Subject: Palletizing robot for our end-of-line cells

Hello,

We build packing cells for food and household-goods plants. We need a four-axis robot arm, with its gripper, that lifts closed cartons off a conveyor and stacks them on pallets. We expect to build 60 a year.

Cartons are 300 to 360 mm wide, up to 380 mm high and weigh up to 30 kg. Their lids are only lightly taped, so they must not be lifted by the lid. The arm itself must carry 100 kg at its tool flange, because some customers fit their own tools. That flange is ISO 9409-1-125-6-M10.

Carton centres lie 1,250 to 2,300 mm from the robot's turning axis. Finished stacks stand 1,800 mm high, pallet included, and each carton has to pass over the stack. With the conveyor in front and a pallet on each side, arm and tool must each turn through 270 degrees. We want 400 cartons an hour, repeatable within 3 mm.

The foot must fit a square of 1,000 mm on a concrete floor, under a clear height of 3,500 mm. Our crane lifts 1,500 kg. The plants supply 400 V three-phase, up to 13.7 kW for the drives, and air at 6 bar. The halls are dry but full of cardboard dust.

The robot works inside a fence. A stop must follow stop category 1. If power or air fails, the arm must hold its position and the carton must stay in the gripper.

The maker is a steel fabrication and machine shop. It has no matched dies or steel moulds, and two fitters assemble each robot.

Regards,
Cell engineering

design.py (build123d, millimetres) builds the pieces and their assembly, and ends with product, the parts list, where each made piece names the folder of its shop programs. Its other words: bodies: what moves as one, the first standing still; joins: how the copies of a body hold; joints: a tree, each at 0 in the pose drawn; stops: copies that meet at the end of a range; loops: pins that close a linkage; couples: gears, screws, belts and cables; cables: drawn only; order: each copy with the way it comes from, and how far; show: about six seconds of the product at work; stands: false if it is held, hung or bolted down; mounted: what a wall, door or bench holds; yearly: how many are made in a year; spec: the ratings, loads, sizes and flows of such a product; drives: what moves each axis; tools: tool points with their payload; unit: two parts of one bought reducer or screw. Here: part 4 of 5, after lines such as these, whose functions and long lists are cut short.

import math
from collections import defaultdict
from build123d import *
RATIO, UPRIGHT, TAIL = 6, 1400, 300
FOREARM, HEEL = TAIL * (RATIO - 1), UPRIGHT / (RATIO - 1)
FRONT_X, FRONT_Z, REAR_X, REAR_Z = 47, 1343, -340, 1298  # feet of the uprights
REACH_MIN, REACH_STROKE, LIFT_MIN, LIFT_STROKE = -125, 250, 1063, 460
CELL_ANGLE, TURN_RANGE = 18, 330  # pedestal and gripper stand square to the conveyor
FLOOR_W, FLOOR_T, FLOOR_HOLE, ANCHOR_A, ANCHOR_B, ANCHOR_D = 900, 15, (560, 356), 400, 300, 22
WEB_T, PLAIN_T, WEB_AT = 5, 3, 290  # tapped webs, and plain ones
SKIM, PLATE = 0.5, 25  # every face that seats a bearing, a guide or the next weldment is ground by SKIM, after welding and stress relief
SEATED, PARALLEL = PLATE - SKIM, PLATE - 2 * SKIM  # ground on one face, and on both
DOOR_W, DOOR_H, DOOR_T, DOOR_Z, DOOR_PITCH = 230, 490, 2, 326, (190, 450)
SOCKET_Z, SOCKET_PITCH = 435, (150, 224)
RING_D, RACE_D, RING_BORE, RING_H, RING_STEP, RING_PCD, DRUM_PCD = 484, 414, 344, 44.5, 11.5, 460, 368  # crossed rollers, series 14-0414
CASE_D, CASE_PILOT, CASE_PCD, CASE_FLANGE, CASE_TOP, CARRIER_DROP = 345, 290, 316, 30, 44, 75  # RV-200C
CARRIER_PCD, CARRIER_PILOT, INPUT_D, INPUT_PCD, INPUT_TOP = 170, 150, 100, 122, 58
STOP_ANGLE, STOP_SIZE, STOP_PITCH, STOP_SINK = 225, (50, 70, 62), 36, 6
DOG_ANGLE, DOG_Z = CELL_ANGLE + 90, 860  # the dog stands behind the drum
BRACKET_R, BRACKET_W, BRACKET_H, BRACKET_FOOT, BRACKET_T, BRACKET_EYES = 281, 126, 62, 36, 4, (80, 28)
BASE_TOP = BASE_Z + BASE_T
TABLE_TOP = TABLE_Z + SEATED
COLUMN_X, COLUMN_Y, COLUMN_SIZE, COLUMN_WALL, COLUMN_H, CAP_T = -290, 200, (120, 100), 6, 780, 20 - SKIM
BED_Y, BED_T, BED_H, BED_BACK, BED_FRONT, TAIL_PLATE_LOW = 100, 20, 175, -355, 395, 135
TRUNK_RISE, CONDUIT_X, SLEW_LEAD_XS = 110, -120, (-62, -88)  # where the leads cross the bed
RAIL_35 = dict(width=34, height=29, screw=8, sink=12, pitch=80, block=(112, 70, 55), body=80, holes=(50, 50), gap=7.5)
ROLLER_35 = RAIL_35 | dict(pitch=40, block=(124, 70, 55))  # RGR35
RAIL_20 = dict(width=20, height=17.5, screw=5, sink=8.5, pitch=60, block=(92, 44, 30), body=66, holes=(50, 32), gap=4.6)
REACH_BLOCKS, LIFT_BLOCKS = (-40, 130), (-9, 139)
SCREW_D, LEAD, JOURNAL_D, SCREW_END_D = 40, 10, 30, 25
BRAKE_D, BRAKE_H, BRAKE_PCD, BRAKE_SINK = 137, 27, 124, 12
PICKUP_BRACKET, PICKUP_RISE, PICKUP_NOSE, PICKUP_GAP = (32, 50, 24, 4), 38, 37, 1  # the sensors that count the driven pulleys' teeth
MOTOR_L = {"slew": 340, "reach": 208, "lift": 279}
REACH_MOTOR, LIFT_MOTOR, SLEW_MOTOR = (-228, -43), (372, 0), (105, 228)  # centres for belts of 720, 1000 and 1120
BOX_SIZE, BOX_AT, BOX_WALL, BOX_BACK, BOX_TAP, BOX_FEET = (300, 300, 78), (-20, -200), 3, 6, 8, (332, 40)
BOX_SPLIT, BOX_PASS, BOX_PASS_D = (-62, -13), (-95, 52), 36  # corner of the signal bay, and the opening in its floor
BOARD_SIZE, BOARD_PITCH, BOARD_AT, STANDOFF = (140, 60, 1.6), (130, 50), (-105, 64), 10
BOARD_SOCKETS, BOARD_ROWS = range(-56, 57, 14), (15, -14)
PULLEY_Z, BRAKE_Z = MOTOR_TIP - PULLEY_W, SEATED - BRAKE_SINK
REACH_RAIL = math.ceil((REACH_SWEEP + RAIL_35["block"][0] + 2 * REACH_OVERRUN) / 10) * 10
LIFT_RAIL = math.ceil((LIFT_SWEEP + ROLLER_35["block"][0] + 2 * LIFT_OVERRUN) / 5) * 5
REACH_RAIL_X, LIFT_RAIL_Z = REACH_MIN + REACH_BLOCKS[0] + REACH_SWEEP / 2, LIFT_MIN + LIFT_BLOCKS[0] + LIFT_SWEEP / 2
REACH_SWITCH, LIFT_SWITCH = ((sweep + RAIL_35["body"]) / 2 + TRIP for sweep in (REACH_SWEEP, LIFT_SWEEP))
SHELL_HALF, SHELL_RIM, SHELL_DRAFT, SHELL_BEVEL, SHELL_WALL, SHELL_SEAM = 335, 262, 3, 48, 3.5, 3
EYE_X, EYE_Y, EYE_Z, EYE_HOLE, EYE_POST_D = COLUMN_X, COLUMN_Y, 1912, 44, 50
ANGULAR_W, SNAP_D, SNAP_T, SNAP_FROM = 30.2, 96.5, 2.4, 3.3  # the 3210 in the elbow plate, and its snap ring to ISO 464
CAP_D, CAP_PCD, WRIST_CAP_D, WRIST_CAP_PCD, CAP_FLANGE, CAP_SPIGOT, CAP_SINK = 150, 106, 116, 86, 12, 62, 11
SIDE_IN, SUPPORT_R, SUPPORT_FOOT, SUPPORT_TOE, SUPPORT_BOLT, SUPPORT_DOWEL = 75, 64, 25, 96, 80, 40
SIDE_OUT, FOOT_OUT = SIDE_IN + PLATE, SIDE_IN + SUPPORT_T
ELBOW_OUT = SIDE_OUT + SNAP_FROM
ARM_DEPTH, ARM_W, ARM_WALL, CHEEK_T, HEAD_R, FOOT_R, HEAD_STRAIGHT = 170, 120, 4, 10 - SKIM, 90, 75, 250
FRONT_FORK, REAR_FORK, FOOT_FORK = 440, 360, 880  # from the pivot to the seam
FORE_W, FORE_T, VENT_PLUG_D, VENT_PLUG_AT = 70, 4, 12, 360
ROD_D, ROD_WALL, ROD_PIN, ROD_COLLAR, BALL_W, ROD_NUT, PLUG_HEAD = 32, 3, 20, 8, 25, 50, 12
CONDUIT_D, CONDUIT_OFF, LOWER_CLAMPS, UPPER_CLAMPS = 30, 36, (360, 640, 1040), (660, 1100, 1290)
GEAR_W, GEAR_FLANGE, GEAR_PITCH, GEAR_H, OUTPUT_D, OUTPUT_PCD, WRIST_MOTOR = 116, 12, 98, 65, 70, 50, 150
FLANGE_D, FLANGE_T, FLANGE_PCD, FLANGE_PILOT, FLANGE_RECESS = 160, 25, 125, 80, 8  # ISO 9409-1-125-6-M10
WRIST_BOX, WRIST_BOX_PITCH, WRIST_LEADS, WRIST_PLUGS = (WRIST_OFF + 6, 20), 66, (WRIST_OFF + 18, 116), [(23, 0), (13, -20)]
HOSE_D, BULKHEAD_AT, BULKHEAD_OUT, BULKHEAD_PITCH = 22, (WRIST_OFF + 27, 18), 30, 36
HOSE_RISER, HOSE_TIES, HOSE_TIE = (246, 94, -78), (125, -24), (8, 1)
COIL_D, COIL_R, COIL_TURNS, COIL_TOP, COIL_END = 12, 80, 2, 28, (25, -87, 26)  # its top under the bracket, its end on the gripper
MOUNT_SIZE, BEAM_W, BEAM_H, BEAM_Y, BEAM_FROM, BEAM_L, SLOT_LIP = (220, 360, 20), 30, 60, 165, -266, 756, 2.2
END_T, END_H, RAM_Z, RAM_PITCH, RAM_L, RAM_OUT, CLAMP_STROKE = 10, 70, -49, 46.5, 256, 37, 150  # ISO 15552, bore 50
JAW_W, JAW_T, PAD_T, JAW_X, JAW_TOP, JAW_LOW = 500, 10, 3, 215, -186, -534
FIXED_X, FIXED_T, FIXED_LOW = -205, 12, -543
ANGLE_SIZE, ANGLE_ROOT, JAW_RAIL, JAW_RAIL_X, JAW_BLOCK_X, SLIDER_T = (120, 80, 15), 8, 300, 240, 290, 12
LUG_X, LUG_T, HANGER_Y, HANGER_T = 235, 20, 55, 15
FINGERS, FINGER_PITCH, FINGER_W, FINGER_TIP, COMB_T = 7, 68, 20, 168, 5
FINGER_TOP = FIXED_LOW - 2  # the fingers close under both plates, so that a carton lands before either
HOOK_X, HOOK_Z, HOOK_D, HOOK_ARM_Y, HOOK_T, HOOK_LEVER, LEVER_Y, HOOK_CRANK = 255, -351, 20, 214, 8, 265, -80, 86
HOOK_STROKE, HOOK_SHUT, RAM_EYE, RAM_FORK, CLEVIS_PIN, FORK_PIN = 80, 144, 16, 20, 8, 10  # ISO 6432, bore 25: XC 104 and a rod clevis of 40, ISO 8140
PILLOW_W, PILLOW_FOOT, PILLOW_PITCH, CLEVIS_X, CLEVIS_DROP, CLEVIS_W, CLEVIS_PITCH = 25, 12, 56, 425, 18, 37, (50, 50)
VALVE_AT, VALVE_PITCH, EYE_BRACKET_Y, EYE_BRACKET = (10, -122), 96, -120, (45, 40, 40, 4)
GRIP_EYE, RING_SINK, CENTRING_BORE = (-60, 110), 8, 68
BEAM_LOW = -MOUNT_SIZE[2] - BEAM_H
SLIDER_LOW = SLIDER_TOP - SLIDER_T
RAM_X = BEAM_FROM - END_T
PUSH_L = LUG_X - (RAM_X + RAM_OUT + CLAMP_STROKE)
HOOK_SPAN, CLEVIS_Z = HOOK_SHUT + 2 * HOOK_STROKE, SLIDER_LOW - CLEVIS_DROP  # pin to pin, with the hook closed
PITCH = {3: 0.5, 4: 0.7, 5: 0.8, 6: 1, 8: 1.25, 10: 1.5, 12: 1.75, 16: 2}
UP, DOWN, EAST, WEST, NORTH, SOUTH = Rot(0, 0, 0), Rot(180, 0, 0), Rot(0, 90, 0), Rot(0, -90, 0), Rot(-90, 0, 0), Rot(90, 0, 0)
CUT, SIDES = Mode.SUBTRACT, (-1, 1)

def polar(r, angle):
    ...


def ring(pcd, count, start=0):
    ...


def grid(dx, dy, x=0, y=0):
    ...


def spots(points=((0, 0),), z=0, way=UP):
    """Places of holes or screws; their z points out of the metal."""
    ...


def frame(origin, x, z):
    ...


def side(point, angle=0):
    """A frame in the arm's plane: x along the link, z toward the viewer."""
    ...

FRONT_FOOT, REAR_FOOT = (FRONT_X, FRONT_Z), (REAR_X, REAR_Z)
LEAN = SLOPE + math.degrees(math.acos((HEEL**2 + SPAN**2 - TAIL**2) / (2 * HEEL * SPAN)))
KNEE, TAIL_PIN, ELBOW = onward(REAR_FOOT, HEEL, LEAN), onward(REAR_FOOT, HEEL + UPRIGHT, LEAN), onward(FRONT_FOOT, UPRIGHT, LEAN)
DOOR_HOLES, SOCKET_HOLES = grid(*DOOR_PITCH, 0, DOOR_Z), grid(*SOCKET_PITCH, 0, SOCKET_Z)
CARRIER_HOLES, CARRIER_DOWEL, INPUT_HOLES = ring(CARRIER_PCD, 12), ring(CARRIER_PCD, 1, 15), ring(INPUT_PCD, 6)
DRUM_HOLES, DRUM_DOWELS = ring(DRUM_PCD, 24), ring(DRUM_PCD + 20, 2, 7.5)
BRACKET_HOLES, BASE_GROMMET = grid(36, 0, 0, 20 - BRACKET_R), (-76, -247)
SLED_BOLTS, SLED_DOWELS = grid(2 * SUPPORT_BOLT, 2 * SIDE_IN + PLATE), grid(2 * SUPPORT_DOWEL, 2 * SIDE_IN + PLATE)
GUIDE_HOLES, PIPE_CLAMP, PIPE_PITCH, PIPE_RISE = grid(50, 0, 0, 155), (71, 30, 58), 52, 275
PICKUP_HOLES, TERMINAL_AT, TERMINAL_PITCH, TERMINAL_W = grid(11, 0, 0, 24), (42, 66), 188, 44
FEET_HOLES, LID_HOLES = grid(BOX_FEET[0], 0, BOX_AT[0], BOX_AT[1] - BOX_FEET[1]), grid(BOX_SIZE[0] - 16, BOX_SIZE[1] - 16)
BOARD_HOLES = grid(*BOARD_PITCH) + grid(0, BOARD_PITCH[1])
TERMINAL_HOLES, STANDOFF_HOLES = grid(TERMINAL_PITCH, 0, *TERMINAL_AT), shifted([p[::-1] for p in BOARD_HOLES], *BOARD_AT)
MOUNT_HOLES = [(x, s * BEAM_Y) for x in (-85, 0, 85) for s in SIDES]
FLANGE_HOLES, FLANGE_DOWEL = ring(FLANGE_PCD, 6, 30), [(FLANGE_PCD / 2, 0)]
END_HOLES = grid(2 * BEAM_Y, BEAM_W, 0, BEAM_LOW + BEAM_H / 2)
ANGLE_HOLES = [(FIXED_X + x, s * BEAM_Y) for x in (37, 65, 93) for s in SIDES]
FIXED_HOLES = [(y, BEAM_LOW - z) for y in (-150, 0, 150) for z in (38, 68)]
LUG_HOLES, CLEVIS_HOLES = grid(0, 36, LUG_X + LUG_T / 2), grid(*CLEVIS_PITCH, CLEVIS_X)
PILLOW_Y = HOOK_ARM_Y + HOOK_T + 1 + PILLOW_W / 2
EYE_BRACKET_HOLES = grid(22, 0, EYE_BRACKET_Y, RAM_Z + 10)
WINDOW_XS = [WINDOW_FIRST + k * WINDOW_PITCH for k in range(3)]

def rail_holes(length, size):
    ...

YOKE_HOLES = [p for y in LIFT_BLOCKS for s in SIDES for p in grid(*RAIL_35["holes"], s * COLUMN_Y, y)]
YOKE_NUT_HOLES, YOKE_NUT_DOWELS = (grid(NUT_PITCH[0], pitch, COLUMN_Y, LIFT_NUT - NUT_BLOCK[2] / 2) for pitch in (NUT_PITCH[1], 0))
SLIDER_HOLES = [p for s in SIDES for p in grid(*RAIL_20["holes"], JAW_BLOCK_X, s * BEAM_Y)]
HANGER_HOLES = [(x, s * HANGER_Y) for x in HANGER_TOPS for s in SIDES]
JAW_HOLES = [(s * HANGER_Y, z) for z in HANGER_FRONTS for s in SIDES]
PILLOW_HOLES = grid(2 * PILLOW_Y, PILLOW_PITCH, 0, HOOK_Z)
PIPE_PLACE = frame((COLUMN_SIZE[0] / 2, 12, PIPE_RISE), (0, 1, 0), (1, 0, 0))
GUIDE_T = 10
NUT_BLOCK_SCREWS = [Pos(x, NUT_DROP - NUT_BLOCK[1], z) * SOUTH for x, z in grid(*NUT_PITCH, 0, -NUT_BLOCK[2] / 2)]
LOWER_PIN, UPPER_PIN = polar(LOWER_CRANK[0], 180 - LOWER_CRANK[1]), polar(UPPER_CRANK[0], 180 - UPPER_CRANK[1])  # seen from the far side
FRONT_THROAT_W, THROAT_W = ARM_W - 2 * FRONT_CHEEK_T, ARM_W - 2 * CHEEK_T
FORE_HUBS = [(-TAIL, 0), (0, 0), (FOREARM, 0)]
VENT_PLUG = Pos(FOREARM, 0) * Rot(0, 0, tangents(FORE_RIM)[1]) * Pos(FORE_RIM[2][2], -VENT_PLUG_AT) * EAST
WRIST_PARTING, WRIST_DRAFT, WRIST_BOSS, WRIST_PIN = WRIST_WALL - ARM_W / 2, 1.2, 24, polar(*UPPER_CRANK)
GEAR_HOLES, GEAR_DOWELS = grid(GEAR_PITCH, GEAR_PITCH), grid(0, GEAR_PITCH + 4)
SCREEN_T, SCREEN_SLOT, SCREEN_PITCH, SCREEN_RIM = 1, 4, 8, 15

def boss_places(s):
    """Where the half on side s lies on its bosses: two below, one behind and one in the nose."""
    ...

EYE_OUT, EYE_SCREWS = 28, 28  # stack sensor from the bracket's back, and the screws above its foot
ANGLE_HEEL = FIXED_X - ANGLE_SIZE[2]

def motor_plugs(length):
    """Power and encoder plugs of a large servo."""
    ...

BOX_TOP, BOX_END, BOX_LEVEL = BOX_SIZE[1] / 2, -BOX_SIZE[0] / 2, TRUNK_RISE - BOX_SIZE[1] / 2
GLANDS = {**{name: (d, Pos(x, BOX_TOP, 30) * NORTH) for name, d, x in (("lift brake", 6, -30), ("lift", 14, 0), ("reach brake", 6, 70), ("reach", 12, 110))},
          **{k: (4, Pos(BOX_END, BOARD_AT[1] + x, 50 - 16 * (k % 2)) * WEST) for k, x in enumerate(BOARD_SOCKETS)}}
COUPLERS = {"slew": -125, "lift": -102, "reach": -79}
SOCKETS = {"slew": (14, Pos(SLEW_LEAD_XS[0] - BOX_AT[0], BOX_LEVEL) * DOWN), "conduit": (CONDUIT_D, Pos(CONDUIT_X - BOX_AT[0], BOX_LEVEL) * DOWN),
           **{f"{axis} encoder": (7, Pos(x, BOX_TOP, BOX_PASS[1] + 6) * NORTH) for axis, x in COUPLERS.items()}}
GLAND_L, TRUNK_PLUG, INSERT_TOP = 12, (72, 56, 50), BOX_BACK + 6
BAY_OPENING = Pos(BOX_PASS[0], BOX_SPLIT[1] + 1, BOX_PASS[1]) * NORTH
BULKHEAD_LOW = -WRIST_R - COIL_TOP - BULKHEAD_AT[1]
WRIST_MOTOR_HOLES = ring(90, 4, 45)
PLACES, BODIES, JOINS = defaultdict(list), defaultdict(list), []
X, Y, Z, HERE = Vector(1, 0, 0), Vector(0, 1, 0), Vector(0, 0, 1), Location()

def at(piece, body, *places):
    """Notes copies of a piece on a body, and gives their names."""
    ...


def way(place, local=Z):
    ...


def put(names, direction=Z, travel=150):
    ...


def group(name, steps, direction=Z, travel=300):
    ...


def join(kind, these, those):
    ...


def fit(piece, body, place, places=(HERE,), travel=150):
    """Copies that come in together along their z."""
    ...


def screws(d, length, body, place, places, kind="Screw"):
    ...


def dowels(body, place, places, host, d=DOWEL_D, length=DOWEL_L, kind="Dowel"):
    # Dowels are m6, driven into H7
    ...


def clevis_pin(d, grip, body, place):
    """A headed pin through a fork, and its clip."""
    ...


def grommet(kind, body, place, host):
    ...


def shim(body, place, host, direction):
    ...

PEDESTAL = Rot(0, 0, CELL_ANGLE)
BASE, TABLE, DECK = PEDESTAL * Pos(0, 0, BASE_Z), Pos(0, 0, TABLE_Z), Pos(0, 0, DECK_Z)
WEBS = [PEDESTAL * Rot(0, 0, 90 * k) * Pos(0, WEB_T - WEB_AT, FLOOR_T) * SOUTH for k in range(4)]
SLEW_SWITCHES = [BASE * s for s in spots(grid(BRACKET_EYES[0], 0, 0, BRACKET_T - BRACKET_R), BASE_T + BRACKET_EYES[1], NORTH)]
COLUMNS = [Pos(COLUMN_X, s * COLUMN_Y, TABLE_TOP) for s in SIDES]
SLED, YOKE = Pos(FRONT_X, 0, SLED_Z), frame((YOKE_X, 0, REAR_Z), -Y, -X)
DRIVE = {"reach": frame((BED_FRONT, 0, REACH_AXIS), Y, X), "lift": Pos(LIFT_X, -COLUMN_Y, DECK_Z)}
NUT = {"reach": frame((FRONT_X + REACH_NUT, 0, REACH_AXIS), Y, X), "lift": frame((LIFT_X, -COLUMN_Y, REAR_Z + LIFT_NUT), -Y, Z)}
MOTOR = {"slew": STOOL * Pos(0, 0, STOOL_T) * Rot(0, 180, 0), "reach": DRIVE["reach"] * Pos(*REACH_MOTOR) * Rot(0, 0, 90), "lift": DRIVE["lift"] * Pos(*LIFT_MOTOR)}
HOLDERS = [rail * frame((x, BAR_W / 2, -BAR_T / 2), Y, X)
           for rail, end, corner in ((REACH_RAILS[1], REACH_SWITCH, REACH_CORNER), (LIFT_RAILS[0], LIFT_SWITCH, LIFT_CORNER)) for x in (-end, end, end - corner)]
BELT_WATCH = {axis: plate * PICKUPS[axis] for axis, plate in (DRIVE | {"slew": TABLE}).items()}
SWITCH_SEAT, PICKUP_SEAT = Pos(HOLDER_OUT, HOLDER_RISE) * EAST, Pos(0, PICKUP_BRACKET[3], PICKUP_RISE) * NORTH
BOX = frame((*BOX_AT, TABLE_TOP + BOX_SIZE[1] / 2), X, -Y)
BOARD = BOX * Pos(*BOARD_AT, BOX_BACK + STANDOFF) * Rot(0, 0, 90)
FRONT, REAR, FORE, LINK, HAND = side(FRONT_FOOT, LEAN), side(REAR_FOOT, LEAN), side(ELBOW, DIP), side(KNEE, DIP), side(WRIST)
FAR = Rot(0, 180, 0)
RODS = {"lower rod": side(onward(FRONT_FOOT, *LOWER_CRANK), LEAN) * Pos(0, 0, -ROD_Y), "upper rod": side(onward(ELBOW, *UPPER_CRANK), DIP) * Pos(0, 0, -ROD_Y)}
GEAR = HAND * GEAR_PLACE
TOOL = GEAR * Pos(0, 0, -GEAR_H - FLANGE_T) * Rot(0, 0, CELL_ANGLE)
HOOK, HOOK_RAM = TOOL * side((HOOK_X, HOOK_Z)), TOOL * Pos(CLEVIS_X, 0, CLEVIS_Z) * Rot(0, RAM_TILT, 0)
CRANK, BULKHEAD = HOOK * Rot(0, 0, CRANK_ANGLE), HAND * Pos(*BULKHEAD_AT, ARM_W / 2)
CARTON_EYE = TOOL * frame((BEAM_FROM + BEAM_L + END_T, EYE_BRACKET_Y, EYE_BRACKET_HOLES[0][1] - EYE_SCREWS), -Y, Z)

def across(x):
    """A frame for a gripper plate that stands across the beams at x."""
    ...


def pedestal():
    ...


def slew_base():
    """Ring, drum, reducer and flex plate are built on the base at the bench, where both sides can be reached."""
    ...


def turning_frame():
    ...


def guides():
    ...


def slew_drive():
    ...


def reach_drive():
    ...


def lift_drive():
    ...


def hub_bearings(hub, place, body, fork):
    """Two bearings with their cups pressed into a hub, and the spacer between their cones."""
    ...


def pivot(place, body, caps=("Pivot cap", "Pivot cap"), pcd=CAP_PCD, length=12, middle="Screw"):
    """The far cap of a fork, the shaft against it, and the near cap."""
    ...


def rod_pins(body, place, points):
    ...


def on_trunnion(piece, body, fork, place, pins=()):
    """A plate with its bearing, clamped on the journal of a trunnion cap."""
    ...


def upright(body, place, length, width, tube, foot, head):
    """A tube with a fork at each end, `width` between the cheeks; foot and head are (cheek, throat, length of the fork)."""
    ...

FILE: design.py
def linkage():
    web = at("Link web", "short link", LINK * Pos(0, 0, -PLATE / 2))
    hubs = join("weld", at("Hub", "short link", LINK, LINK * Pos(TAIL, 0)), web)
    link = [{"put": web}, put(hubs, -Y), *hub_bearings(hubs[0], LINK, "short link", "rear upright"), *hub_bearings(hubs[1], FRONT, "short link", "front upright")]
    plate = at("Lift carriage", "lift carriage", YOKE)
    lug = join("weld", at("Lift lug", "lift carriage", side(REAR_FOOT) * Pos(0, 0, -PLATE / 2)), plate)
    hub = join("weld", at("Hub", "lift carriage", REAR), lug)
    yoke = [{"put": plate}, put(lug, X), put(hub, -Y), *hub_bearings(hub[0], REAR, "lift carriage", "rear upright"),
            dowels("lift carriage", YOKE, spots(YOKE_NUT_DOWELS, PARALLEL), plate)]
    rear = [*upright("rear upright", REAR, HEEL + UPRIGHT, THROAT_W, "Rear tube", ("Foot", "Foot", FOOT_FORK), ("Rear", "Rear", REAR_FORK)),
            *group("lift yoke", yoke, way(REAR, -X)), *pivot(REAR, "rear upright", middle="Low screw")]  # low heads pass the anchor block
    steps = [*upright("front upright", FRONT, UPRIGHT, FRONT_THROAT_W, "Front tube", ("Front", "Toe", FRONT_FORK), ("Front", "Front", FRONT_FORK)),
             *group("link with bearings", link, way(LINK, -X)), *pivot(FRONT, "front upright", ["Foot cap"] * 2, length=16),
             *group("rear upright with yoke", rear, way(LINK, -X)), *pivot(REAR * Pos(HEEL, 0), "rear upright"),
             *on_trunnion("Support block", "reach carriage", "front upright", side(FRONT_FOOT)),
             *on_trunnion("Anchor block", "reach carriage", "front upright", side(FRONT_FOOT) * FAR, [LOWER_PIN])]
    bolts = [{"put": screws(12, 45, "reach carriage", SLED, spots([p for p in SLED_BOLTS if p[1] * s > 0], PARALLEL + SUPPORT_FOOT))["put"],
              "path": [[0, 0, 48], [0, s * 70, 0], [0, s * 230, 90]]} for s in SIDES]
    shimming = [shim("lift carriage", YOKE * frame((x + ROLLER_35["block"][1] / 2, y, 0), -Y, X), plate, direction)
                for x, y, direction in ((COLUMN_Y, LIFT_BLOCKS[0], -Z), (COLUMN_Y, LIFT_BLOCKS[1], Z), (-COLUMN_Y, LIFT_BLOCKS[0], -Z))]
    return [*group("uprights", steps, Z, 700), *bolts, *shimming, screws(8, 25, "lift carriage", YOKE, spots(YOKE_HOLES, PARALLEL - 8.5)),
            put(at("Nut block", "lift carriage", NUT["lift"]), -X), screws(12, 120, "lift carriage", NUT["lift"], NUT_BLOCK_SCREWS)]


def forearm():
    far, near = at("Forearm side", "forearm", FORE * Pos(0, 0, -FORE_W / 2), FORE * Pos(0, 0, FORE_W / 2 - FORE_T))
    hubs = at("Hub", "forearm", *[FORE * s for s in spots(FORE_HUBS)])
    liners = at("Window liner", "forearm", *[FORE * Pos(x, 0) * Rot(0, 0, a) for a in (0, 180) for x in WINDOW_XS])
    strips = at("Forearm back", "forearm", FORE) + at("Forearm belly", "forearm", FORE)
    join("weld", hubs + liners + strips, [far, near])
    steps = [{"put": [far]}, *[put(names, -Y) for names in (hubs, liners[:3], liners[3:], strips[:1], strips[1:], [near])]]
    steps.append(put(join("press", at("Vent plug", "forearm", FORE * VENT_PLUG), strips[1:]), way(FORE * VENT_PLUG), 20))
    for hub, point, fork in zip(hubs, FORE_HUBS, ("rear upright", "front upright", "wrist")):
        steps += hub_bearings(hub, FORE * Pos(*point), "forearm", fork)
    return [*group("forearm with bearings", steps, way(FRONT, X), 400), *pivot(side(TAIL_PIN, LEAN), "rear upright"),
            *pivot(side(ELBOW, LEAN), "front upright", ("Pivot cap", "Trunnion cap"), length=16),
            *on_trunnion("Elbow plate", "elbow plate", "front upright", side(ELBOW) * FAR, [LOWER_PIN, UPPER_PIN])]


def wrist():
    bracket, case, rotor = at("Wrist bracket", "wrist", HAND), at("Wrist case", "wrist", GEAR), at("Wrist rotor", "wrist rotor", GEAR)
    box = HAND * Pos(*WRIST_BOX, -ARM_W / 2) * DOWN
    drive = [{"put": case + at("Wrist input", "wrist rotor", GEAR) + at("Wrist output", "gripper", GEAR * PEDESTAL)},
             put(at("Wrist stator", "wrist", GEAR) + rotor), screws(6, 16, "wrist", GEAR, spots(WRIST_MOTOR_HOLES, 8)), dowels("wrist", GEAR, spots(GEAR_DOWELS), case, 6, 16)]
    steps = [{"put": bracket}, rod_pins("wrist", HAND * FAR, [UPPER_PIN]), *group("wrist drive", drive, -Z),
             screws(8, 25, "wrist", GEAR, spots(GEAR_HOLES, -GEAR_FLANGE, DOWN)), fit("Wrist box", "wrist", box), screws(5, 16, "wrist", box, spots(grid(0, WRIST_BOX_PITCH), 4)),
             grommet("Wrist", "wrist", HAND * Pos(*WRIST_LEADS, -ARM_W / 2) * DOWN, bracket),
             fit("Hose bulkhead", "wrist", BULKHEAD), screws(5, 16, "wrist", BULKHEAD, spots(grid(0, BULKHEAD_PITCH), 4))]
    flange = at("Tool flange", "gripper", TOOL)
    ties = at("Hose tie", "wrist", HAND * Pos(HOSE_RISER) * NORTH, *[BULKHEAD * Pos(0, y, BULKHEAD_OUT) * NORTH * Rot(0, 0, 180) for y in HOSE_TIES])
    return [*group("wrist unit", steps, X), *pivot(HAND, "wrist", ["Wrist cap"] * 2, WRIST_CAP_PCD, 16), put(flange, -Z),
            screws(8, 20, "gripper", TOOL, spots(ring(OUTPUT_PCD, 6), FLANGE_RECESS + 8.5, DOWN)), dowels("gripper", TOOL, spots(FLANGE_DOWEL, way=DOWN), flange),
            *[{"put": [tie], "in_place": "tied"} for tie in ties]]


def levelling_rod(body, length, ends, clamps, turn):
    place = RODS[body]
    tube = at(body.capitalize(), body, place * EAST)
    tips = [place, place * Pos(length, 0) * Rot(0, 0, 180)]
    hands = ("LH rod", "Rod")
    steps = [{"put": tube}, *[put(join("weld", at(f"{hand} plug", body, tip * Pos(ROD_NUT, 0) * EAST), tube), way(tip, -X)) for tip, hand in zip(tips, hands)],
             put(join("clamp", at("Conduit clamp", body, *[place * turn * Pos(x, 0) * EAST for x in clamps]), tube), way(place, X), length)]
    for tip, host, hand in zip(tips, ends, hands):
        eye = [{"put": at(f"{hand} end", body, tip) + at(f"{hand} ball", host, tip)}, put(at(f"{hand} nut", body, tip * Pos(ROD_NUT, 0) * WEST), way(tip, X))]
        steps += group(f"{body} end at {host}", eye, way(tip, -X), 60)
    fixing = [s for tip, host in zip(tips, ends) for s in (fit("Pin washer", host, tip * DOWN * Pos(0, 0, BALL_W / 2), travel=20),
                                                            screws(8, 16, host, tip * DOWN, spots(z=BALL_W / 2 + 2), "Button screw"))]
    return group(f"{body} with ends", steps, Y, 60) + fixing


def slot_nuts(d, places):
    return put(at(f"Slot nut M{d}", "gripper", *[TOOL * p for p in places]), way(TOOL, X), BEAM_L)


def moving_jaw():
    slider, clevis_place = TOOL * Pos(0, 0, SLIDER_LOW), TOOL * Pos(CLEVIS_X, 0, SLIDER_LOW)
    shaft, comb = at("Hook shaft", "hook", HOOK), at("Hook comb", "hook", TOOL * Pos(HOOK_X, 0, FINGER_TOP - COMB_T))
    arms = join("weld", at("Hook arm", "hook", HOOK * Pos(0, 0, HOOK_ARM_Y), HOOK * Pos(0, 0, -HOOK_ARM_Y - HOOK_T)), shaft + comb)
    pillows = at("Hook bearing", "jaw", *[HOOK * turn * Pos(0, 0, -PILLOW_Y - PILLOW_W / 2) for turn in (DOWN, UP)])
    near, out = way(HOOK), way(TOOL, X)
    hook = [{"put": shaft}, put(join("weld", at("Hook crank", "hook", CRANK * Pos(0, 0, -HOOK_T / 2)), shaft), near, 300),
            put(join("weld", at("Hook lever", "hook", HOOK * Pos(0, 0, -LEVER_Y - HOOK_T / 2)), shaft), near, 300),
            put(arms[:1], near), put(arms[1:], -near), put(comb, -Z), put(pillows[:1], near), put(pillows[1:], -near)]
    jaw, clevis, piston = at("Moving jaw", "jaw", across(JAW_X)), at("Hook clevis", "jaw", clevis_place), at("Hook piston", "hook piston", HOOK_RAM)
    return [fit("Jaw slider", "jaw", slider), put(at("Push lug", "jaw", across(LUG_X))), screws(8, 30, "jaw", slider, spots(LUG_HOLES, way=DOWN)),
            put(at("Jaw hanger", "jaw", *[TOOL * Pos(0, s * HANGER_Y + HANGER_T / 2) * SOUTH for s in SIDES]), -Z), screws(8, 30, "jaw", slider, spots(HANGER_HOLES, SLIDER_T)),
            put(jaw, -out), screws(6, 16, "jaw", across(JAW_X), spots(JAW_HOLES, 6.5, DOWN)), put(join("glue", at("Jaw pad", "jaw", across(JAW_X - PAD_T)), jaw), -out),
            put(clevis, -Z), screws(6, 16, "jaw", slider, spots(CLEVIS_HOLES, -5, DOWN)),
            *group("hook with bearings", hook, out), fit("Washer M6", "jaw", across(JAW_X + JAW_T), spots(PILLOW_HOLES, PILLOW_FOOT), 20),
            screws(6, 22, "jaw", across(JAW_X + JAW_T), spots(PILLOW_HOLES, PILLOW_FOOT + 1.6)),
            put(at("Hook barrel", "hook barrel", HOOK_RAM) + piston, way(HOOK_RAM, X), 200),
            *clevis_pin(CLEVIS_PIN, CLEVIS_W, "jaw", HOOK_RAM * SOUTH), *clevis_pin(FORK_PIN, RAM_FORK, "hook piston", HOOK_RAM * Pos(0, 0, -HOOK_SPAN) * NORTH)]


def gripper():
    out, right, mount = way(TOOL, X), across(BEAM_FROM + BEAM_L), TOOL * Pos(0, 0, -MOUNT_SIZE[2])
    rails = [Pos(JAW_RAIL_X, s * BEAM_Y, BEAM_LOW) * DOWN for s in SIDES]
    rail_spots = [rail * s for rail in rails for s in spots(rail_holes(JAW_RAIL, RAIL_20))]
    ram, valve = across(RAM_X) * Pos(0, RAM_Z), TOOL * Pos(*VALVE_AT)
    cylinder = [fit("Ram plate", "gripper", across(RAM_X)), put(at("Clamp barrel", "gripper", ram) + at("Clamp piston", "jaw", ram), -out, 250),
                screws(8, 25, "gripper", ram, spots(grid(RAM_PITCH, RAM_PITCH), END_T)), fit("Push rod", "jaw", across(LUG_X - PUSH_L) * Pos(0, RAM_Z))]
    steps = [fit("Mount plate", "gripper", mount), put(at("Beam", "gripper", *[across(BEAM_FROM) * Pos(s * BEAM_Y, BEAM_LOW + BEAM_H / 2) for s in SIDES]), -Z),
             slot_nuts(6, spots(MOUNT_HOLES, -MOUNT_SIZE[2]) + spots(ANGLE_HOLES, BEAM_LOW, DOWN)), slot_nuts(5, rail_spots),
             fit("Washer M6", "gripper", TOOL, spots(MOUNT_HOLES), 20), screws(6, 30, "gripper", TOOL, spots(MOUNT_HOLES, 1.6)),
             fit("Jaw rail", "gripper", TOOL, rails), screws(5, 16, "gripper", TOOL, [s * Pos(0, 0, RAIL_20["height"] - RAIL_20["sink"]) for s in rail_spots]),
             put(at("Jaw block", "jaw", *[TOOL * rail * Pos(JAW_BLOCK_X - JAW_RAIL_X, 0) for rail in rails]), out, 300),
             put(at("Jaw angle", "gripper", TOOL * frame((ANGLE_HEEL, 0, BEAM_LOW), X, Y)), -Z), screws(6, 22, "gripper", TOOL, spots(ANGLE_HOLES, BEAM_LOW - ANGLE_SIZE[2], DOWN)),
             put(at("Fixed jaw", "gripper", across(FIXED_X)), -Z), screws(8, 25, "gripper", across(FIXED_X), spots(FIXED_HOLES, -ANGLE_SIZE[2], DOWN)),
             *group("moving jaw", moving_jaw(), -Z), screws(5, 18, "jaw", TOOL, spots(SLIDER_HOLES, SLIDER_LOW, DOWN)),
             *group("clamp cylinder", cylinder, -out, 550), screws(8, 25, "gripper", across(RAM_X), spots(END_HOLES, way=DOWN)),
             screws(12, 40, "jaw", across(LUG_X), spots([(0, RAM_Z)], LUG_T)),
             fit("End plate", "gripper", right), screws(8, 25, "gripper", right, spots(END_HOLES, END_T)),
             put(at("Sensor bracket", "gripper", CARTON_EYE), out), screws(5, 12, "gripper", right, spots(EYE_BRACKET_HOLES, END_T + EYE_BRACKET[3])),
             fit("Carton sensor", "gripper", HERE, [CARTON_EYE * Pos(0, EYE_OUT, EYE_BRACKET[3]), TOOL * Pos(*GRIP_EYE)]),
             fit("Centring ring", "gripper", TOOL * Pos(0, 0, -RING_SINK)),
             fit("Valve block", "gripper", valve), screws(5, 18, "gripper", valve, spots(grid(VALVE_PITCH, 0), 10))]
    return [*group("carton gripper", steps, -Z, 150), screws(10, 35, "gripper", mount, spots(FLANGE_HOLES, way=DOWN))]


def electrics():
    guide, pipe = Pos(0, -BED_Y - BED_T / 2, TABLE_TOP) * SOUTH, COLUMNS[1] * PIPE_PLACE
    case = at("Terminal box", "frame", BOX)
    box = [{"put": case}, grommet("Bay", "frame", BOX * BAY_OPENING, case),
           fit("Terminal rail", "frame", BOX * Pos(*TERMINAL_AT, BOX_BACK)), screws(6, 10, "frame", BOX, spots(TERMINAL_HOLES, BOX_BACK + 4)),
           fit("Standoff", "frame", BOX, spots(STANDOFF_HOLES, BOX_BACK)), fit("Sensor board", "frame", BOARD), screws(3, 6, "frame", BOARD, spots(BOARD_HOLES, BOARD_SIZE[2])),
           fit("Terminal lid", "frame", BOX * Pos(0, 0, BOX_SIZE[2])), screws(5, 12, "frame", BOX, spots(LID_HOLES, BOX_SIZE[2] + 2))]
    return [fit("Cable guide", "frame", guide, travel=30), fit("Washer M6", "frame", guide, spots(GUIDE_HOLES, GUIDE_T), 20), screws(6, 22, "frame", guide, spots(GUIDE_HOLES, GUIDE_T + 1.6)),
            fit("Pipe clamp", "frame", pipe, travel=30), screws(6, 65, "frame", pipe, spots(grid(PIPE_PITCH, 0), PIPE_CLAMP[2])),
            *group("terminal box with lid", box, -Y), screws(6, 16, "frame", TABLE, spots(FEET_HOLES, SEATED + 4)),
            fit("Connector box", "ground", WEBS[1] * Pos(0, 0, WEB_T)), screws(6, 10, "ground", WEBS[1], spots(SOCKET_HOLES, WEB_T + 4)),
            fit("Door", "ground", WEBS[0] * Pos(0, 0, WEB_T)), screws(6, 8, "ground", WEBS[0], spots(DOOR_HOLES, WEB_T + DOOR_T))]


def shell():
    steps = []
    for s, name, place in ((-1, "Near shell", SOUTH), (1, "Far shell", SOUTH * FAR)):
        half, screen = at(name, "frame", place), at("Vent screen", "frame", Pos(0, s * (SHELL_HALF - SHELL_WALL - SCREEN_T / 2) + SCREEN_T / 2) * SOUTH)
        glued = screen + (at("Nose seam", "frame", SOUTH) + at("Back seam", "frame", SOUTH) if s > 0 else [])
        steps += group(name.lower() + " with screen", [{"put": half}, put(join("glue", glued, half), Y * -s)], Y * s, 400)
    for place in boss_places(-1) + boss_places(1):
        steps += [fit("Shell washer", "frame", place, spots(z=SHELL_WALL), 20), screws(6, 12, "frame", place, spots(z=SHELL_WALL + 1.6), "Button screw")]
    return [*steps, fit("Lifting eye", "frame", HERE, spots(grid(0, 2 * EYE_Y, EYE_X), EYE_Z))]


ORDER = [*pedestal(), *slew_base(), *turning_frame(), *guides(), *electrics(), *reach_drive(), *linkage(), *slew_drive(), *lift_drive(), *forearm(), *wrist(),
         *levelling_rod("lower rod", UPRIGHT, ("reach carriage", "elbow plate"), LOWER_CLAMPS, DOWN),
         *levelling_rod("upper rod", FOREARM, ("elbow plate", "wrist"), UPPER_CLAMPS, UP), *gripper(), *shell()]


# ---------------------------------------------------------------- bill of materials
CREAM, GREY, DARK, BLACK, BRIGHT = "#e6e2d0 paint", "#5a5d5e paint", "#33383a paint", "blackened steel", "aluminium"
S235, S355, C45, ALU = "mild steel S235", "structural steel S355", "steel C45", "aluminium 6061-T6"
MADE = [
    (S235, GREY, "Floor plate, Post, Plain web, Door web, Socket web, Door, Top plate, Slew base"),
    (S355, DARK, "Drum, Dog arm, Collar strap, Slew flag, Reducer plate, Turntable, Column, Column brace, Column cap, Bed web, Reach bar, Lift bar, Tail plate, Drive plate, Lift deck, Top stay, Eye post, "
                 "Shell boss, Nose stay, Stool plate, Jack block, Reach carriage, Lift lug, Support block, Anchor block"),
    (C45, BLACK, "Coupling flange, Duct flange, Tie bar, Stool leg, Thrust housing, Thrust cap, Lift housing, Lift cap, Tail housing, Nut block, Spacer, Centring ring"),
    (S355, BLACK, "Stop dog, Nut plate, Tie shim, Block shim"), ("spring steel", BLACK, "Flex plate"),
    (S235, "zinc steel", "Cable duct, Switch holder, Pickup bracket, Clamp washer, Keeper ring"), (S355, "zinc steel", "Sensor bracket, Hook shaft, Hook arm, Hook lever, Hook crank, Hook comb"),
    ("aluminium 5052-H32", DARK, "Vent screen"),
    (C45, "#c9c45a paint", "Slew stop"), (S235, CREAM, "Switch bracket"), (C45, "zinc steel", "Tool flange, Push rod"),
    (S355, CREAM, "Hub, Front cheek, Rear cheek, Foot cheek, Front tube, Rear tube, Front throat, Toe throat, Rear throat, Foot throat, Link web, "
                  "Forearm side, Forearm back, Forearm belly, Window liner, Rod plug, Lower rod, Upper rod"),
    (C45, CREAM, "Pivot cap, Wrist cap, Trunnion cap, Foot cap"), ("alloy steel 42CrMo4", BLACK, "Pivot shaft, Rod pin"),
    (ALU, CREAM, "Elbow plate"), ("aluminium A356", CREAM, "Wrist bracket"), ("ABS", CREAM, "Near shell, Far shell"),
    (ALU, BRIGHT, "Mount plate, Ram plate, End plate, Jaw angle, Fixed jaw, Moving jaw, Jaw slider, Jaw hanger, Push lug"),
    ("aluminium 6063-T6", BRIGHT, "Beam"), ("rubber NR", "#24492f rubber", "Jaw pad"), ("acetal (POM)", "white plastic", "Hook bearing, Cable guide"), ("FR4", "green", "Sensor board"),
    (S235, "zinc steel", "Elbow keeper"), (S355, CREAM, "LH rod plug"), ("high-strength steel S690QL", DARK, "Lift carriage"),
]


def threads(d, places, depth, male=False, pitch=None):
    """Threads that run `depth` against the z of each place."""
    return [{"male": male, "d": d, "pitch": pitch or PITCH[d], "from": list(p.position), "to": list((p * Pos(0, 0, -depth)).position)} for p in places]


def bought(name, grams, finish="steel", threaded=(), material="steel"):
    return {"bought": name, "grams": grams, "finish": finish, "material": material, "threads": list(threaded)}


SLEW_RING = "crossed-roller slewing bearing 344 x 484 x 56, raceway 414, preloaded, inner ring tapped, sealed"
SLEW_GEAR = "hollow cycloidal reducer RV-200C 34.86:1, 1960 N m, with centre gear and cover, sealed"
SLEW_SERVO = "AC servo motor 400 V 5.5 kW 35 N m, 180 flange, with 24 V brake 35 N m and absolute encoder"
SERVO = "AC servo motor 400 V 2.9 kW 18.6 N m, 180 flange, with 24 V brake 20 N m and absolute encoder"
LIFT_SERVO = "AC servo motor 400 V 4.5 kW 28.6 N m, 180 flange, with 24 V brake 32 N m and absolute encoder"

WRIST_SERVO = "AC servo motor 400 V 750 W 2.4 N m, 80 flange, with 24 V brake and absolute encoder"
WRIST_GEAR = "cycloidal reducer 59:1, 122 N m, with output bearing, sealed"
REACH_SCREW, LIFT_SCREW = "ball screw 40 x 10, 557 long, with DIN 69051 nut", "ball screw 40 x 10, 874 long, with six-circuit DIN 69051 nut, Ca 86 kN"
PIVOT_BEARING = "double-row angular contact ball bearing 3210-2RS NR C3 50 x 90 x 30.2, with snap ring"
PAIR = "angular contact ball bearing pair 7206 DB 30 x 62 x 32, sealed"
FOOT_BEARING = "spherical roller bearing 22210 E-2RS 50 x 90 x 28, sealed"
FLOATING_BEARING = "ball bearing 6205-2RS 25 x 52 x 15"
HUB_BEARING = "tapered roller bearing 30210 50 x 90 x 21.75, greased, with sealing ring"
SUPPORT_SET = "ball screw support bearing set 60 degrees, four 7603030 matched 3 + 1, 30 x 72 x 76, sealed"
SCREW_BRAKE = "spring-applied holding brake 24 V 30 W 32 N m, 137 x 27, keyed hub 25"
ROD_END, LH_ROD_END = "rod end bearing 20, male M20 x 1.5", "rod end bearing 20, male M20 x 1.5 left-hand"
ROD_END_THREAD, ROD_NUT_THREAD = threads(20, spots([(78, 0)], way=EAST), 46, True, 1.5), threads(20, spots(z=10), 10, pitch=1.5)
CLAMP_RAM, HOOK_CYLINDER = "pneumatic cylinder ISO 15552 50 x 150 with end switches", "pneumatic cylinder ISO 6432 25 x 80 with rod clevis ISO 8140"

PIECES = {name: {"folder": name.lower().replace(" ", "_"), "material": material, "finish": finish} for material, finish, names in MADE for name in names.split(", ")}
PIECES["Rod pin"]["threads"] = threads(16, spots(z=-4), PLATE - 5, True)
PIECES["Anchor block"]["threads"] = threads(16, spots([LOWER_PIN], PLATE), PLATE)
PIECES["Elbow plate"]["threads"] = threads(16, spots([LOWER_PIN, UPPER_PIN], PLATE), PLATE)
PIECES["Wrist bracket"]["threads"] = threads(16, spots([WRIST_PIN], -SIDE_OUT, DOWN), PLATE + 3)
for kind, standard in (("Screw M", "ISO4762 M"), ("Button screw M", "ISO7380 M"), ("Dowel ", "ISO2338 "), ("Washer M", "ISO7089 M"), ("Bolt M", "ISO4017 M"), ("Clip ", "DIN6799 ")):
    PIECES |= {name: {"bought": name.replace(kind, standard), "finish": BLACK} for name in PLACES if name.startswith(kind)}
PIECES |= {
    "Connector box": bought("connector box 400 V 63 A with power socket, signal socket, earth stud and air coupling", 2500, GREY, material="aluminium"),
    "Slew outer ring": bought(SLEW_RING, 14500, BLACK),
    "Slew inner ring": bought(SLEW_RING, 13500, BLACK, threads(12, spots(DRUM_HOLES, RING_H + RING_STEP), 35)),
    "Slew case": bought(SLEW_GEAR, 22000, BLACK),
    "Slew carrier": bought(SLEW_GEAR, 34000, threaded=threads(12, spots(CARRIER_HOLES, -CARRIER_DROP, DOWN), 30)),
    "Slew input": bought(SLEW_GEAR, 2500, threaded=threads(8, spots(INPUT_HOLES, INPUT_TOP), INPUT_TOP - CASE_TOP - 1)),
    "Slew stator": bought(SLEW_SERVO, 23000, "black paint"), "Slew rotor": bought(SLEW_SERVO, 11000),
    "Servo stator": bought(SERVO, 13500, "black paint"), "Servo rotor": bought(SERVO, 6000),
    "Lift stator": bought(LIFT_SERVO, 19500, "black paint"), "Lift rotor": bought(LIFT_SERVO, 9500),
    "Motor pulley": bought("timing pulley HTD 32-8M-30 with keyed taper clamp bush 35", 1100),
    "Screw pulley": bought("timing pulley HTD 32-8M-30, one flange, with keyed taper clamp bush 25", 1200),
    "Reducer pulley": bought("timing pulley HTD 112-8M-30, one flange, webbed, bored 100 and drilled for six M8", 6900, material="cast iron"),
    "Slew belt": bought("timing belt HTD 1120-8M-30", 195, "black rubber", material="rubber"),
    "Reach belt": bought("timing belt HTD 720-8M-30", 125, "black rubber", material="rubber"),
    "Lift belt": bought("timing belt HTD 1000-8M-30", 175, "black rubber", material="rubber"),
    "Reach rail": bought(f"linear guide rail HGR35 x {REACH_RAIL}", 3700), "Lift rail": bought(f"linear guide rail RGR35 x {LIFT_RAIL}", 4900),
    "Guide block": bought("linear guide ball block HGH35CA, both sides ground", 1450, threaded=threads(8, spots(grid(*RAIL_35["holes"]), RAIL_35["block"][2]), 12)),
    "Roller block": bought("linear guide roller block RGH35CA, C 58 kN, C0 105 kN, both sides ground", 1570,
                           threaded=threads(8, spots(grid(*ROLLER_35["holes"]), ROLLER_35["block"][2]), 12)),
    "Jaw rail": bought("linear guide rail HGR20 x 300", 660),
    "Jaw block": bought("linear guide ball block HGH20HA", 390, threaded=threads(5, spots(grid(*RAIL_20["holes"]), RAIL_20["block"][2]), 7.5)),
    "Reach screw": bought(REACH_SCREW, 4500, threaded=threads(JOURNAL_D, spots(z=BRAKE_Z), 22, True, 1.5)),
    "Lift screw": bought(LIFT_SCREW, 7150, threaded=threads(JOURNAL_D, spots(z=BRAKE_Z), 22, True, 1.5)),
    "Reach nut": bought(REACH_SCREW, 1500), "Lift nut": bought(LIFT_SCREW, 1500),
    "Screw key": bought("parallel key DIN 6885 B 8 x 7 x 32", 14), "Brake key": bought("parallel key DIN 6885 B 8 x 7 x 20", 9),
    "Brake stator": bought(SCREW_BRAKE, 1900, BLACK), "Brake disc": bought(SCREW_BRAKE, 400),
    "Support set inner": bought(SUPPORT_SET, 600), "Support set outer": bought(SUPPORT_SET, 1000),
    "Hub bearing inner": bought(HUB_BEARING, 400), "Hub bearing outer": bought(HUB_BEARING, 180),
    "Locknut": bought("precision locknut M30 x 1.5", 110, BLACK, threads(JOURNAL_D, spots(z=16), 16, pitch=1.5)),
    "Thrust bearing inner": bought(PAIR, 160), "Thrust bearing outer": bought(PAIR, 240),
    "Tail bearing inner": bought(FLOATING_BEARING, 50), "Tail bearing outer": bought(FLOATING_BEARING, 80),
    "Pivot bearing inner": bought(PIVOT_BEARING, 260), "Pivot bearing outer": bought(PIVOT_BEARING, 400),
    "Foot bearing inner": bought(FOOT_BEARING, 400), "Foot bearing outer": bought(FOOT_BEARING, 300),
    "Buffer": bought("cellular polyurethane buffer 40 x 40 with M8 stud", 70, "#c9a227 plastic", threads(8, spots(), 16, True), "polyurethane"),
    "Dog sleeve": bought("polyurethane rubber spring 64 x 39 x 48, 90 Shore A", 110, "black rubber", material="rubber"),
    "Limit switch": bought("inductive proximity sensor M12 x 1, 24 V, with locknut", 30, threaded=threads(12, spots(), 25, True, 1)),
    "Slew switch": bought("inductive proximity sensor M12 x 1 short, range 6 mm, 24 V, with locknut", 20, "black plastic", threads(12, spots(), 7.5, True, 1)),
    "Belt sensor": bought("Hall gear-tooth speed sensor M12 x 1, 24 V, 15 kHz, with locknut", 40, threaded=threads(12, spots(), PICKUP_NOSE, True, 1)),
    "Carton sensor": bought("diffuse photoelectric sensor M18 x 1, 24 V, with locknut", 80, threaded=threads(18, spots(), 82, True, 1)),
    "Terminal box": bought("terminal box IP65 300 x 300 x 80 with signal bay, glands, screened M12 couplers and a heavy-duty plug", 3900, "grey paint",
                           threads(5, spots(LID_HOLES, BOX_SIZE[2]), 14) + threads(6, spots(TERMINAL_HOLES, BOX_BACK), BOX_TAP) + threads(3, spots(STANDOFF_HOLES, BOX_BACK), BOX_TAP), "aluminium"),
    "Terminal lid": bought("gasketed lid 300 x 300 of the terminal box", 490, "grey paint", material="aluminium"),
    "Terminal rail": bought("double-deck terminal block rail 500 V 57 A, 42 ways with earth terminals", 900, "grey plastic", material="PA6"),
    "Standoff": bought("hexagon spacer M3 x 10, male and female", 2, "brass", threads(3, spots(), 6, True) + threads(3, spots(z=STANDOFF), 7), "brass"),
    "Lifting eye": bought("lifting eye bolt DIN 580 M16", 280, "zinc steel", threads(16, spots(), 27, True)),
    "Rod end": bought(ROD_END, 270, "zinc steel", ROD_END_THREAD), "Rod ball": bought(ROD_END, 90),
    "LH rod end": bought(LH_ROD_END, 270, "zinc steel", ROD_END_THREAD), "LH rod ball": bought(LH_ROD_END, 90),
    "Rod nut": bought("thin hexagon nut ISO 8675 M20 x 1.5", 37, BLACK, ROD_NUT_THREAD),
    "LH rod nut": bought("thin hexagon nut ISO 8675 M20 x 1.5 left-hand", 37, "zinc steel", ROD_NUT_THREAD),
    "Hardened dowel 10x24": bought("hardened dowel pin ISO 8734 10 m6 x 24", 15),
    "Low screw M16x35": bought("low head socket screw DIN 7984 M16 x 35", 75, BLACK, threads(16, spots(), 35, True)),
    **{f"Clevis pin {d}x{grip}": bought(f"headed clevis pin {d} with clip groove, grip {grip}", 17) for d, grip in ((CLEVIS_PIN, CLEVIS_W), (FORK_PIN, RAM_FORK))},
    **{f"{kind} grommet": bought(f"push-in cable grommet for a {hole} hole", grams, "black rubber", material="rubber") for kind, hole, grams in (("Duct", 70, 8), ("Base", 13.5, 1), ("Wrist", 22, 3), ("Bay", BOX_PASS_D, 4))},
    "Vent plug": bought("push-in blanking plug for a 12 hole", 4, "#d8d4c2 rubber", material="rubber"),
    "Nose seam": bought("H-section joining strip 14 x 6.5 for 3.5 sheet, 580 long", 45, "black rubber", material="rubber"),
    "Back seam": bought("H-section joining strip 14 x 6.5 for 3.5 sheet, 880 long", 75, "black rubber", material="rubber"),
    "Shell washer": bought("wide washer ISO 7093 M6", 3, "zinc steel"),
    "Hose bulkhead": bought("angled bulkhead union for a 22 conduit with an air line", 120, "black plastic", material="PA6"),
    "Hose tie": bought("nylon cable tie 8 wide", 2, "white plastic", material="PA6"),
    "Pipe clamp": bought("pipe clamp DIN 3015-1 size 5 for 30, with steel sleeves", 70, "black plastic", material="PA6"),
    "Pin washer": bought("wide washer ISO 7093 M8", 6, "zinc steel"),
    "Conduit clamp": bought("twin clamp clip for tube 32 and conduit 30", 15, "grey plastic", material="PA6"),
    "Wrist box": bought("junction box with conduit glands, air union and terminals 400 V 10 A", 250, CREAM, material="aluminium"),
    "Wrist stator": bought(WRIST_SERVO, 2400, "black paint"), "Wrist rotor": bought(WRIST_SERVO, 900),
    "Wrist case": bought(WRIST_GEAR, 2300, CREAM, threads(6, spots(WRIST_MOTOR_HOLES), 10)), "Wrist input": bought(WRIST_GEAR, 150),
    "Wrist output": bought(WRIST_GEAR, 1200, threaded=threads(8, spots(ring(OUTPUT_PCD, 6), -GEAR_H, DOWN), 14)),
    **{f"Slot nut M{d}": bought(f"T-slot nut 8 M{d}", 8, "zinc steel", threads(d, spots(z=-0.5), 7)) for d in (5, 6)},
    "Clamp barrel": bought(CLAMP_RAM, 1400, BRIGHT, threads(8, spots(grid(RAM_PITCH, RAM_PITCH)), 18), "aluminium"),
    "Clamp piston": bought(CLAMP_RAM, 750, "chrome", threads(16, spots(z=RAM_OUT + CLAMP_STROKE + 30), 30, True, 1.5)),
    "Hook barrel": bought(HOOK_CYLINDER, 240, BRIGHT, material="aluminium"), "Hook piston": bought(HOOK_CYLINDER, 200, "chrome"),
    "Hook clevis": bought("clevis foot for a 25 cylinder", 300, BLACK),
    "Valve block": bought("manifold with two 5/2 double solenoid valves 24 V 1 W, inlet check valve and sensor sockets", 350, BRIGHT, material="aluminium"),
}


# ---------------------------------------------------------------- joints and cables
def hinge(name, on, moves, place, **more):
    return {"name": name, "type": "hinge", "on": on, "moves": moves, "at": list(place.position), "axis": list(way(place)), **more}


def slide(name, on, moves, place, low, stroke):
    return {**hinge(name, on, moves, place), "type": "slide", "range": [low, low + stroke]}


def loop(a, b, place):
    return {"between": [a, b], "at": list(place.position), "axis": list(way(place))}


SLEW_MIDDLE = CELL_ANGLE + STOP_ANGLE - DOG_ANGLE - 180
REACH_LOW, LIFT_LOW = REACH_MIN - FRONT_X, LIFT_MIN - REAR_Z
JOINTS = [
    hinge("slew", "ground", "frame", Pos(0, 0, BASE_TOP + RING_H / 2), range=[SLEW_MIDDLE - TURN_RANGE / 2, SLEW_MIDDLE + TURN_RANGE / 2]),
    slide("reach", "frame", "reach carriage", NUT["reach"], REACH_LOW, REACH_STROKE),
    slide("lift", "frame", "lift carriage", NUT["lift"], LIFT_LOW, LIFT_STROKE),
    hinge("front foot", "reach carriage", "front upright", FRONT), hinge("rear foot", "lift carriage", "rear upright", REAR),
    hinge("link foot", "front upright", "short link", FRONT), hinge("elbow", "front upright", "forearm", FORE),
    hinge("elbow crank", "front upright", "elbow plate", FORE * Pos(0, 0, ANGULAR_W / 2 - ELBOW_OUT)), hinge("wrist pivot", "forearm", "wrist", HAND),
    hinge("lower rod foot", "reach carriage", "lower rod", RODS["lower rod"]), hinge("upper rod foot", "elbow plate", "upper rod", RODS["upper rod"]),
    hinge("wrist turn", "wrist", "gripper", GEAR * Pos(0, 0, -GEAR_H / 2), range=[-TURN_RANGE / 2, TURN_RANGE / 2]),
    slide("clamp", "gripper", "jaw", across(JAW_BLOCK_X) * Pos(0, RAM_Z), -CLAMP_STROKE, CLAMP_STROKE),
    hinge("hook swing", "jaw", "hook", HOOK), hinge("hook eye", "jaw", "hook barrel", HOOK_RAM * SOUTH),
    slide("hook", "hook barrel", "hook piston", HOOK_RAM * Pos(0, 0, -HOOK_SHUT), 0, HOOK_STROKE),
    hinge("slew input", "frame", "slew input", TABLE), hinge("wrist rotor", "wrist", "wrist rotor", GEAR),
    *[hinge(f"{axis} screw", "frame", f"{axis} screw", place) for axis, place in DRIVE.items()],
    *[hinge(f"{axis} rotor", "frame", f"{axis} rotor", place) for axis, place in MOTOR.items()],
]


def on(body, place, *points):
    return [(body, (place * Pos(*p)).position) for p in points]


def laid(d, corners, finish="black rubber", radius=None):
    """A cable along straight runs, with a bend of a little over three diameters at each corner."""
    ways = [(b - a).normalized() for (_, a), (_, b) in zip(corners, corners[1:])]
    through = [(*corners[0], ways[0])]
    for (body, corner), before, after in zip(corners[1:], ways, ways[1:]):
        lead = (radius or 3.3 * d) * math.tan(math.radians(before.get_angle(after)) / 2)
        through += [(body, corner - before * lead, before), (body, corner + after * lead, after)]
    return {"d": d, "finish": finish, "through": [[body, list(p), list(w)] for body, p, w in [*through, (*corners[-1], ways[-1])]]}


def hung(d, *stretches):
    """A conduit or hose that hangs in curves; a stretch is (body, frame, (point, direction), ...)."""
    return {"d": d, "finish": "black plastic", "through": [[body, list((place * Pos(*p)).position), list(way(place, Vector(w).normalized()))]
                                                           for body, place, *stops in stretches for p, w in stops]}


def trunk(d, x, y, rise, finish):
    """From the connector box down to a slack loop over the floor, and up the duct to the guide: 1.45 m are free to twist, or 115 degrees a metre."""
    u, v, _ = (PEDESTAL.inverse() * Pos(x, y)).position
    level, low, top = FLOOR_T + SOCKET_Z + u, LOOP_Z + u, TABLE_TOP + TRUNK_RISE + rise
    return laid(d, on("ground", PEDESTAL, (WEB_AT + WEB_T + 54, v, level), (LOOP_W - u, v, level), (LOOP_W - u, v, low), (u, v, low))
                + on("frame", HERE, (x, y, top), (x, BOX_AT[1] + TRUNK_PLUG[2], top)), finish, 66)


def entry(name, out):
    """The last corner of a lead, `out` from the terminal box, and its end: on the rail if it passes a gland, else in its socket."""
    place = BOX * (GLANDS | SOCKETS)[name][1]
    return on("frame", place, (0, 0, out), (0, 0, TERMINAL_AT[1] + TERMINAL_W / 2 - BOX_TOP if name in GLANDS else GLAND_L))


def motor_lead(axis, plug, out, back, *points):
    place, name = MOTOR[axis] * motor_plugs(MOTOR_L[axis])[plug], axis + " encoder" * plug
    return laid((GLANDS | SOCKETS)[name][0], on("frame", place, (0, 0, 0), (0, 0, out)) + on("frame", HERE, *points) + entry(name, back), ("orange rubber", "green rubber")[plug])


def sensor_lead(sensor, socket, out, *points):
    """From a sensor's tail by `points` to the height of its gland, and through that to its socket on the board."""
    x, gland = BOARD_SOCKETS[socket], entry(socket, BOX_AT[0] + BOX_END - LEAD_LANE)[0]
    corners = on("frame", sensor, (0, 0, 12), (0, 0, 12 + out)) + on("frame", HERE, *[(*p, gland[1].Z)[:3] for p in points])
    return laid(4, [*corners, gland, *on("frame", BOARD, (x, BOARD_ROWS[0], GLANDS[socket][1].position.Z - BOX_BACK - STANDOFF), (x, BOARD_ROWS[0], BOARD_SIZE[2]))])


def behind_box(x, socket):
    """From the bed web's front window along the back of the terminal box, and up its end."""
    y = BOX_AT[1] + 10 + 7 * socket
    return (x, y, LEAD_Z), (LEAD_LANE, y, LEAD_Z), (LEAD_LANE, y)


def under_belt(axis):
    return tuple((BELT_WATCH[axis] * Pos(0, PICKUP_BRACKET[3] + 32, 8)).position)


def box_leads():
    """Inside the terminal box: from the trunks' plug to rail, conduit, couplers and board, and from the rail to slew socket and conduit."""
    plug, level, rail, (bay, high) = -BOX_AT[0], BOX_LEVEL, TERMINAL_AT[1] - TERMINAL_W / 2, BOX_PASS
    slew, conduit, board = SOCKETS["slew"][1].position.X, SOCKETS["conduit"][1].position.X, BOARD_AT[0] - BOARD_ROWS[1]

    def lead(d, finish, *points):
        return laid(d, on("frame", BOX, *points), finish)

    def from_plug(x, y, z):
        return (plug + x, level + y, INSERT_TOP), (plug + x, level + y, z)

    return [*[lead(10, "orange rubber", *from_plug(x, 16, 46), (plug + x, rail, 46)) for x in (8, 24)],
            lead(10, "orange rubber", (slew, level, BOX_BACK), (slew, level, 42), (slew + 24, rail, 42)),
            lead(7, "orange rubber", (conduit + 3, level + 6, -GLAND_L), (conduit + 3, level + 6, 28), (slew - 10, level + 10, 28), (slew + 8, rail, 28)),
            lead(8, "black rubber", *from_plug(-26, -14, 40), (slew, level - 14, 40), (conduit + 4, level - 4, 40), (conduit + 4, level - 4, -GLAND_L)),
            lead(8, "blue plastic", *from_plug(-14, -22, 40), (slew, level - 50, 40), (conduit - 6, level - 3, 40), (conduit - 6, level - 3, -GLAND_L)),
            *[lead(7, "green rubber", *from_plug(28 - 10 * k, -20, high + 6), (plug + 28 - 10 * k, level - 90 + 9 * k, high + 6), (bay - 8 + 8 * k, level - 90 + 9 * k, high + 6),
                   (bay - 8 + 8 * k, 20, high + 6), (x, BOX_TOP - 30, high + 6), (x, BOX_TOP - BOX_WALL, high + 6)) for k, x in enumerate(COUPLERS.values())],
            lead(6, "black rubber", *from_plug(-2, -20, high - 8), (plug - 2, level - 64, high - 2), (board, level - 64, high - 2), (board, BOX_SPLIT[1], high - 3),
                 (board, BOARD_AT[1], high - 8), (board, BOARD_AT[1], BOX_BACK + STANDOFF + BOARD_SIZE[2]))]


def slew_switch_lead(k):
    x, y, z = BASE_GROMMET[0] - 2.2 + 4.4 * k, BASE_GROMMET[1], BASE_TOP + BRACKET_EYES[1] - 9 * k
    return laid(4, on("ground", SLEW_SWITCHES[k], (0, 0, 17), (0, 0, 30.5))
                + on("ground", PEDESTAL, *[(-10, y, z)] * k, (x, y, z), (x, y, 600 + 12 * k), (230, -30, 468 + 8 * k), (WEB_AT + WEB_T + 54, -30, 468 + 8 * k)))


def valve_line(d, end, y, *points, beyond=()):
    x = VALVE_AT[0] + 40 * end
    return laid(d, on("gripper", TOOL, (x, VALVE_AT[1] + y, 18), (x + 70 * end, VALVE_AT[1] + y, 18), *points) + list(beyond), "grey plastic")


def hook_line(y, port, lane):
    turn = (TOOL.inverse() * HOOK_RAM * Pos(62, 0, port)).position
    return valve_line(4, 1, y, (240, y - 178, -2), (400, y - 195, -95),
                      beyond=on("jaw", TOOL, (490, lane, -105), (turn.X, lane, turn.Z)) + on("hook barrel", HOOK_RAM, (62, 0, port), (26, 0, port)))


def wrist_coil():
    """Two loose turns round the wrist's neck, under the bracket; over the whole range they open to a radius of 103 and close to 65."""
    count, stops = 4 * COIL_TURNS, []
    start, end = GEAR.inverse() * BULKHEAD * Pos(HOSE_D / 2 + 2, BULKHEAD_LOW, BULKHEAD_OUT), Vector(COIL_END)
    top = GEAR_H + FLANGE_T - COIL_TOP
    for k in range(1, count + 1):
        angle = 90 * k - 90
        stops.append(("wrist" if k <= count / 2 else "gripper", TOOL, ((*polar(COIL_R, angle), top + (end.Z - top) * k / count), (*polar(1, angle + 90), -0.03))))
    return hung(COIL_D, ("wrist", GEAR, (start.position, (1, 0.6, 0))), *stops[:-1], ("gripper", TOOL, (end, X))) | {"finish": "grey plastic"}


LOOP_Z, LOOP_W, CARTON_X = 70, 190, BEAM_FROM + BEAM_L + END_T + EYE_OUT
LEAD_LANE, LEAD_Z = REACH_RAIL_X - REACH_SWITCH, 1020
SENSORS = [holder * SWITCH_SEAT for holder in HOLDERS]
CABLES = [
    trunk(20, -11, -4, -10, "orange rubber"), trunk(20, 11, -4, -10, "orange rubber"), trunk(16, -8, 17, 12, "black rubber"), trunk(10, 10, 14, 12, "blue plastic"),
    motor_lead("slew", 0, 47, SLEW_MOTOR[1] - BOX_AT[1]),
    motor_lead("slew", 1, 113, 45, *[(SLEW_LEAD_XS[1], y, z) for y, z in ((SLEW_MOTOR[1], TABLE_TOP + TRUNK_RISE), (-165, TABLE_TOP + TRUNK_RISE), (-165, 1305))]),
    motor_lead("reach", 0, 75, 57), motor_lead("reach", 1, 88, 45, (150, -258, 1290)),
    motor_lead("lift", 0, 52, 60, (50, -200, 1440)), motor_lead("lift", 1, 28, 80, (-14, -200, 1430)),
    laid(6, on("frame", DRIVE["lift"], (0, -BRAKE_D / 2, 32), (0, -104, 32), (0, -104, -120)) + on("frame", HERE, (-120, -304, 1400), (-50, -290, 1330)) + entry("lift brake", 70)),
    laid(6, on("frame", DRIVE["reach"], (0, -BRAKE_D / 2, 32), (0, -130, 32))
         + on("frame", HERE, (312, 0, 1035), (312, -124, 1035), (160, -124, 1035), (160, -170, 1035), (160, -170, 1310), (50, -170, 1310)) + entry("reach brake", 50)),
    sensor_lead(BELT_WATCH["reach"] * PICKUP_SEAT, 0, 20, under_belt("reach"), (under_belt("reach")[0], -25, LEAD_Z), (304, -25, LEAD_Z), *behind_box(304, 0)),
    sensor_lead(SENSORS[1], 1, 18, (297, 192, LEAD_Z), *behind_box(297, 1)),
    sensor_lead(SENSORS[2], 2, 18, (275, 192, LEAD_Z), *behind_box(275, 2)),
    sensor_lead(BELT_WATCH["slew"] * PICKUP_SEAT, 3, 20, under_belt("slew"), (255, 150, under_belt("slew")[2]), (255, 150, LEAD_Z), *behind_box(255, 3)),
    sensor_lead(SENSORS[0], 4, 18, *[(LEAD_LANE, y, TABLE_TOP + BED_H / 2) for y in (192, -162)], (LEAD_LANE, -162)),
    sensor_lead(SENSORS[5], 5, 18, (-400, -292), (LEAD_LANE, -292)), sensor_lead(SENSORS[4], 6, 26, (-400, -300), (LEAD_LANE, -300)),
    sensor_lead(SENSORS[3], 7, 18, (-400, -292), (LEAD_LANE, -292)),
    sensor_lead(BELT_WATCH["lift"] * PICKUP_SEAT, 8, 20, under_belt("lift"), (-384, -286, under_belt("lift")[2]), (-384, -286), (LEAD_LANE, -286)),
    *box_leads(),
    slew_switch_lead(0), slew_switch_lead(1),
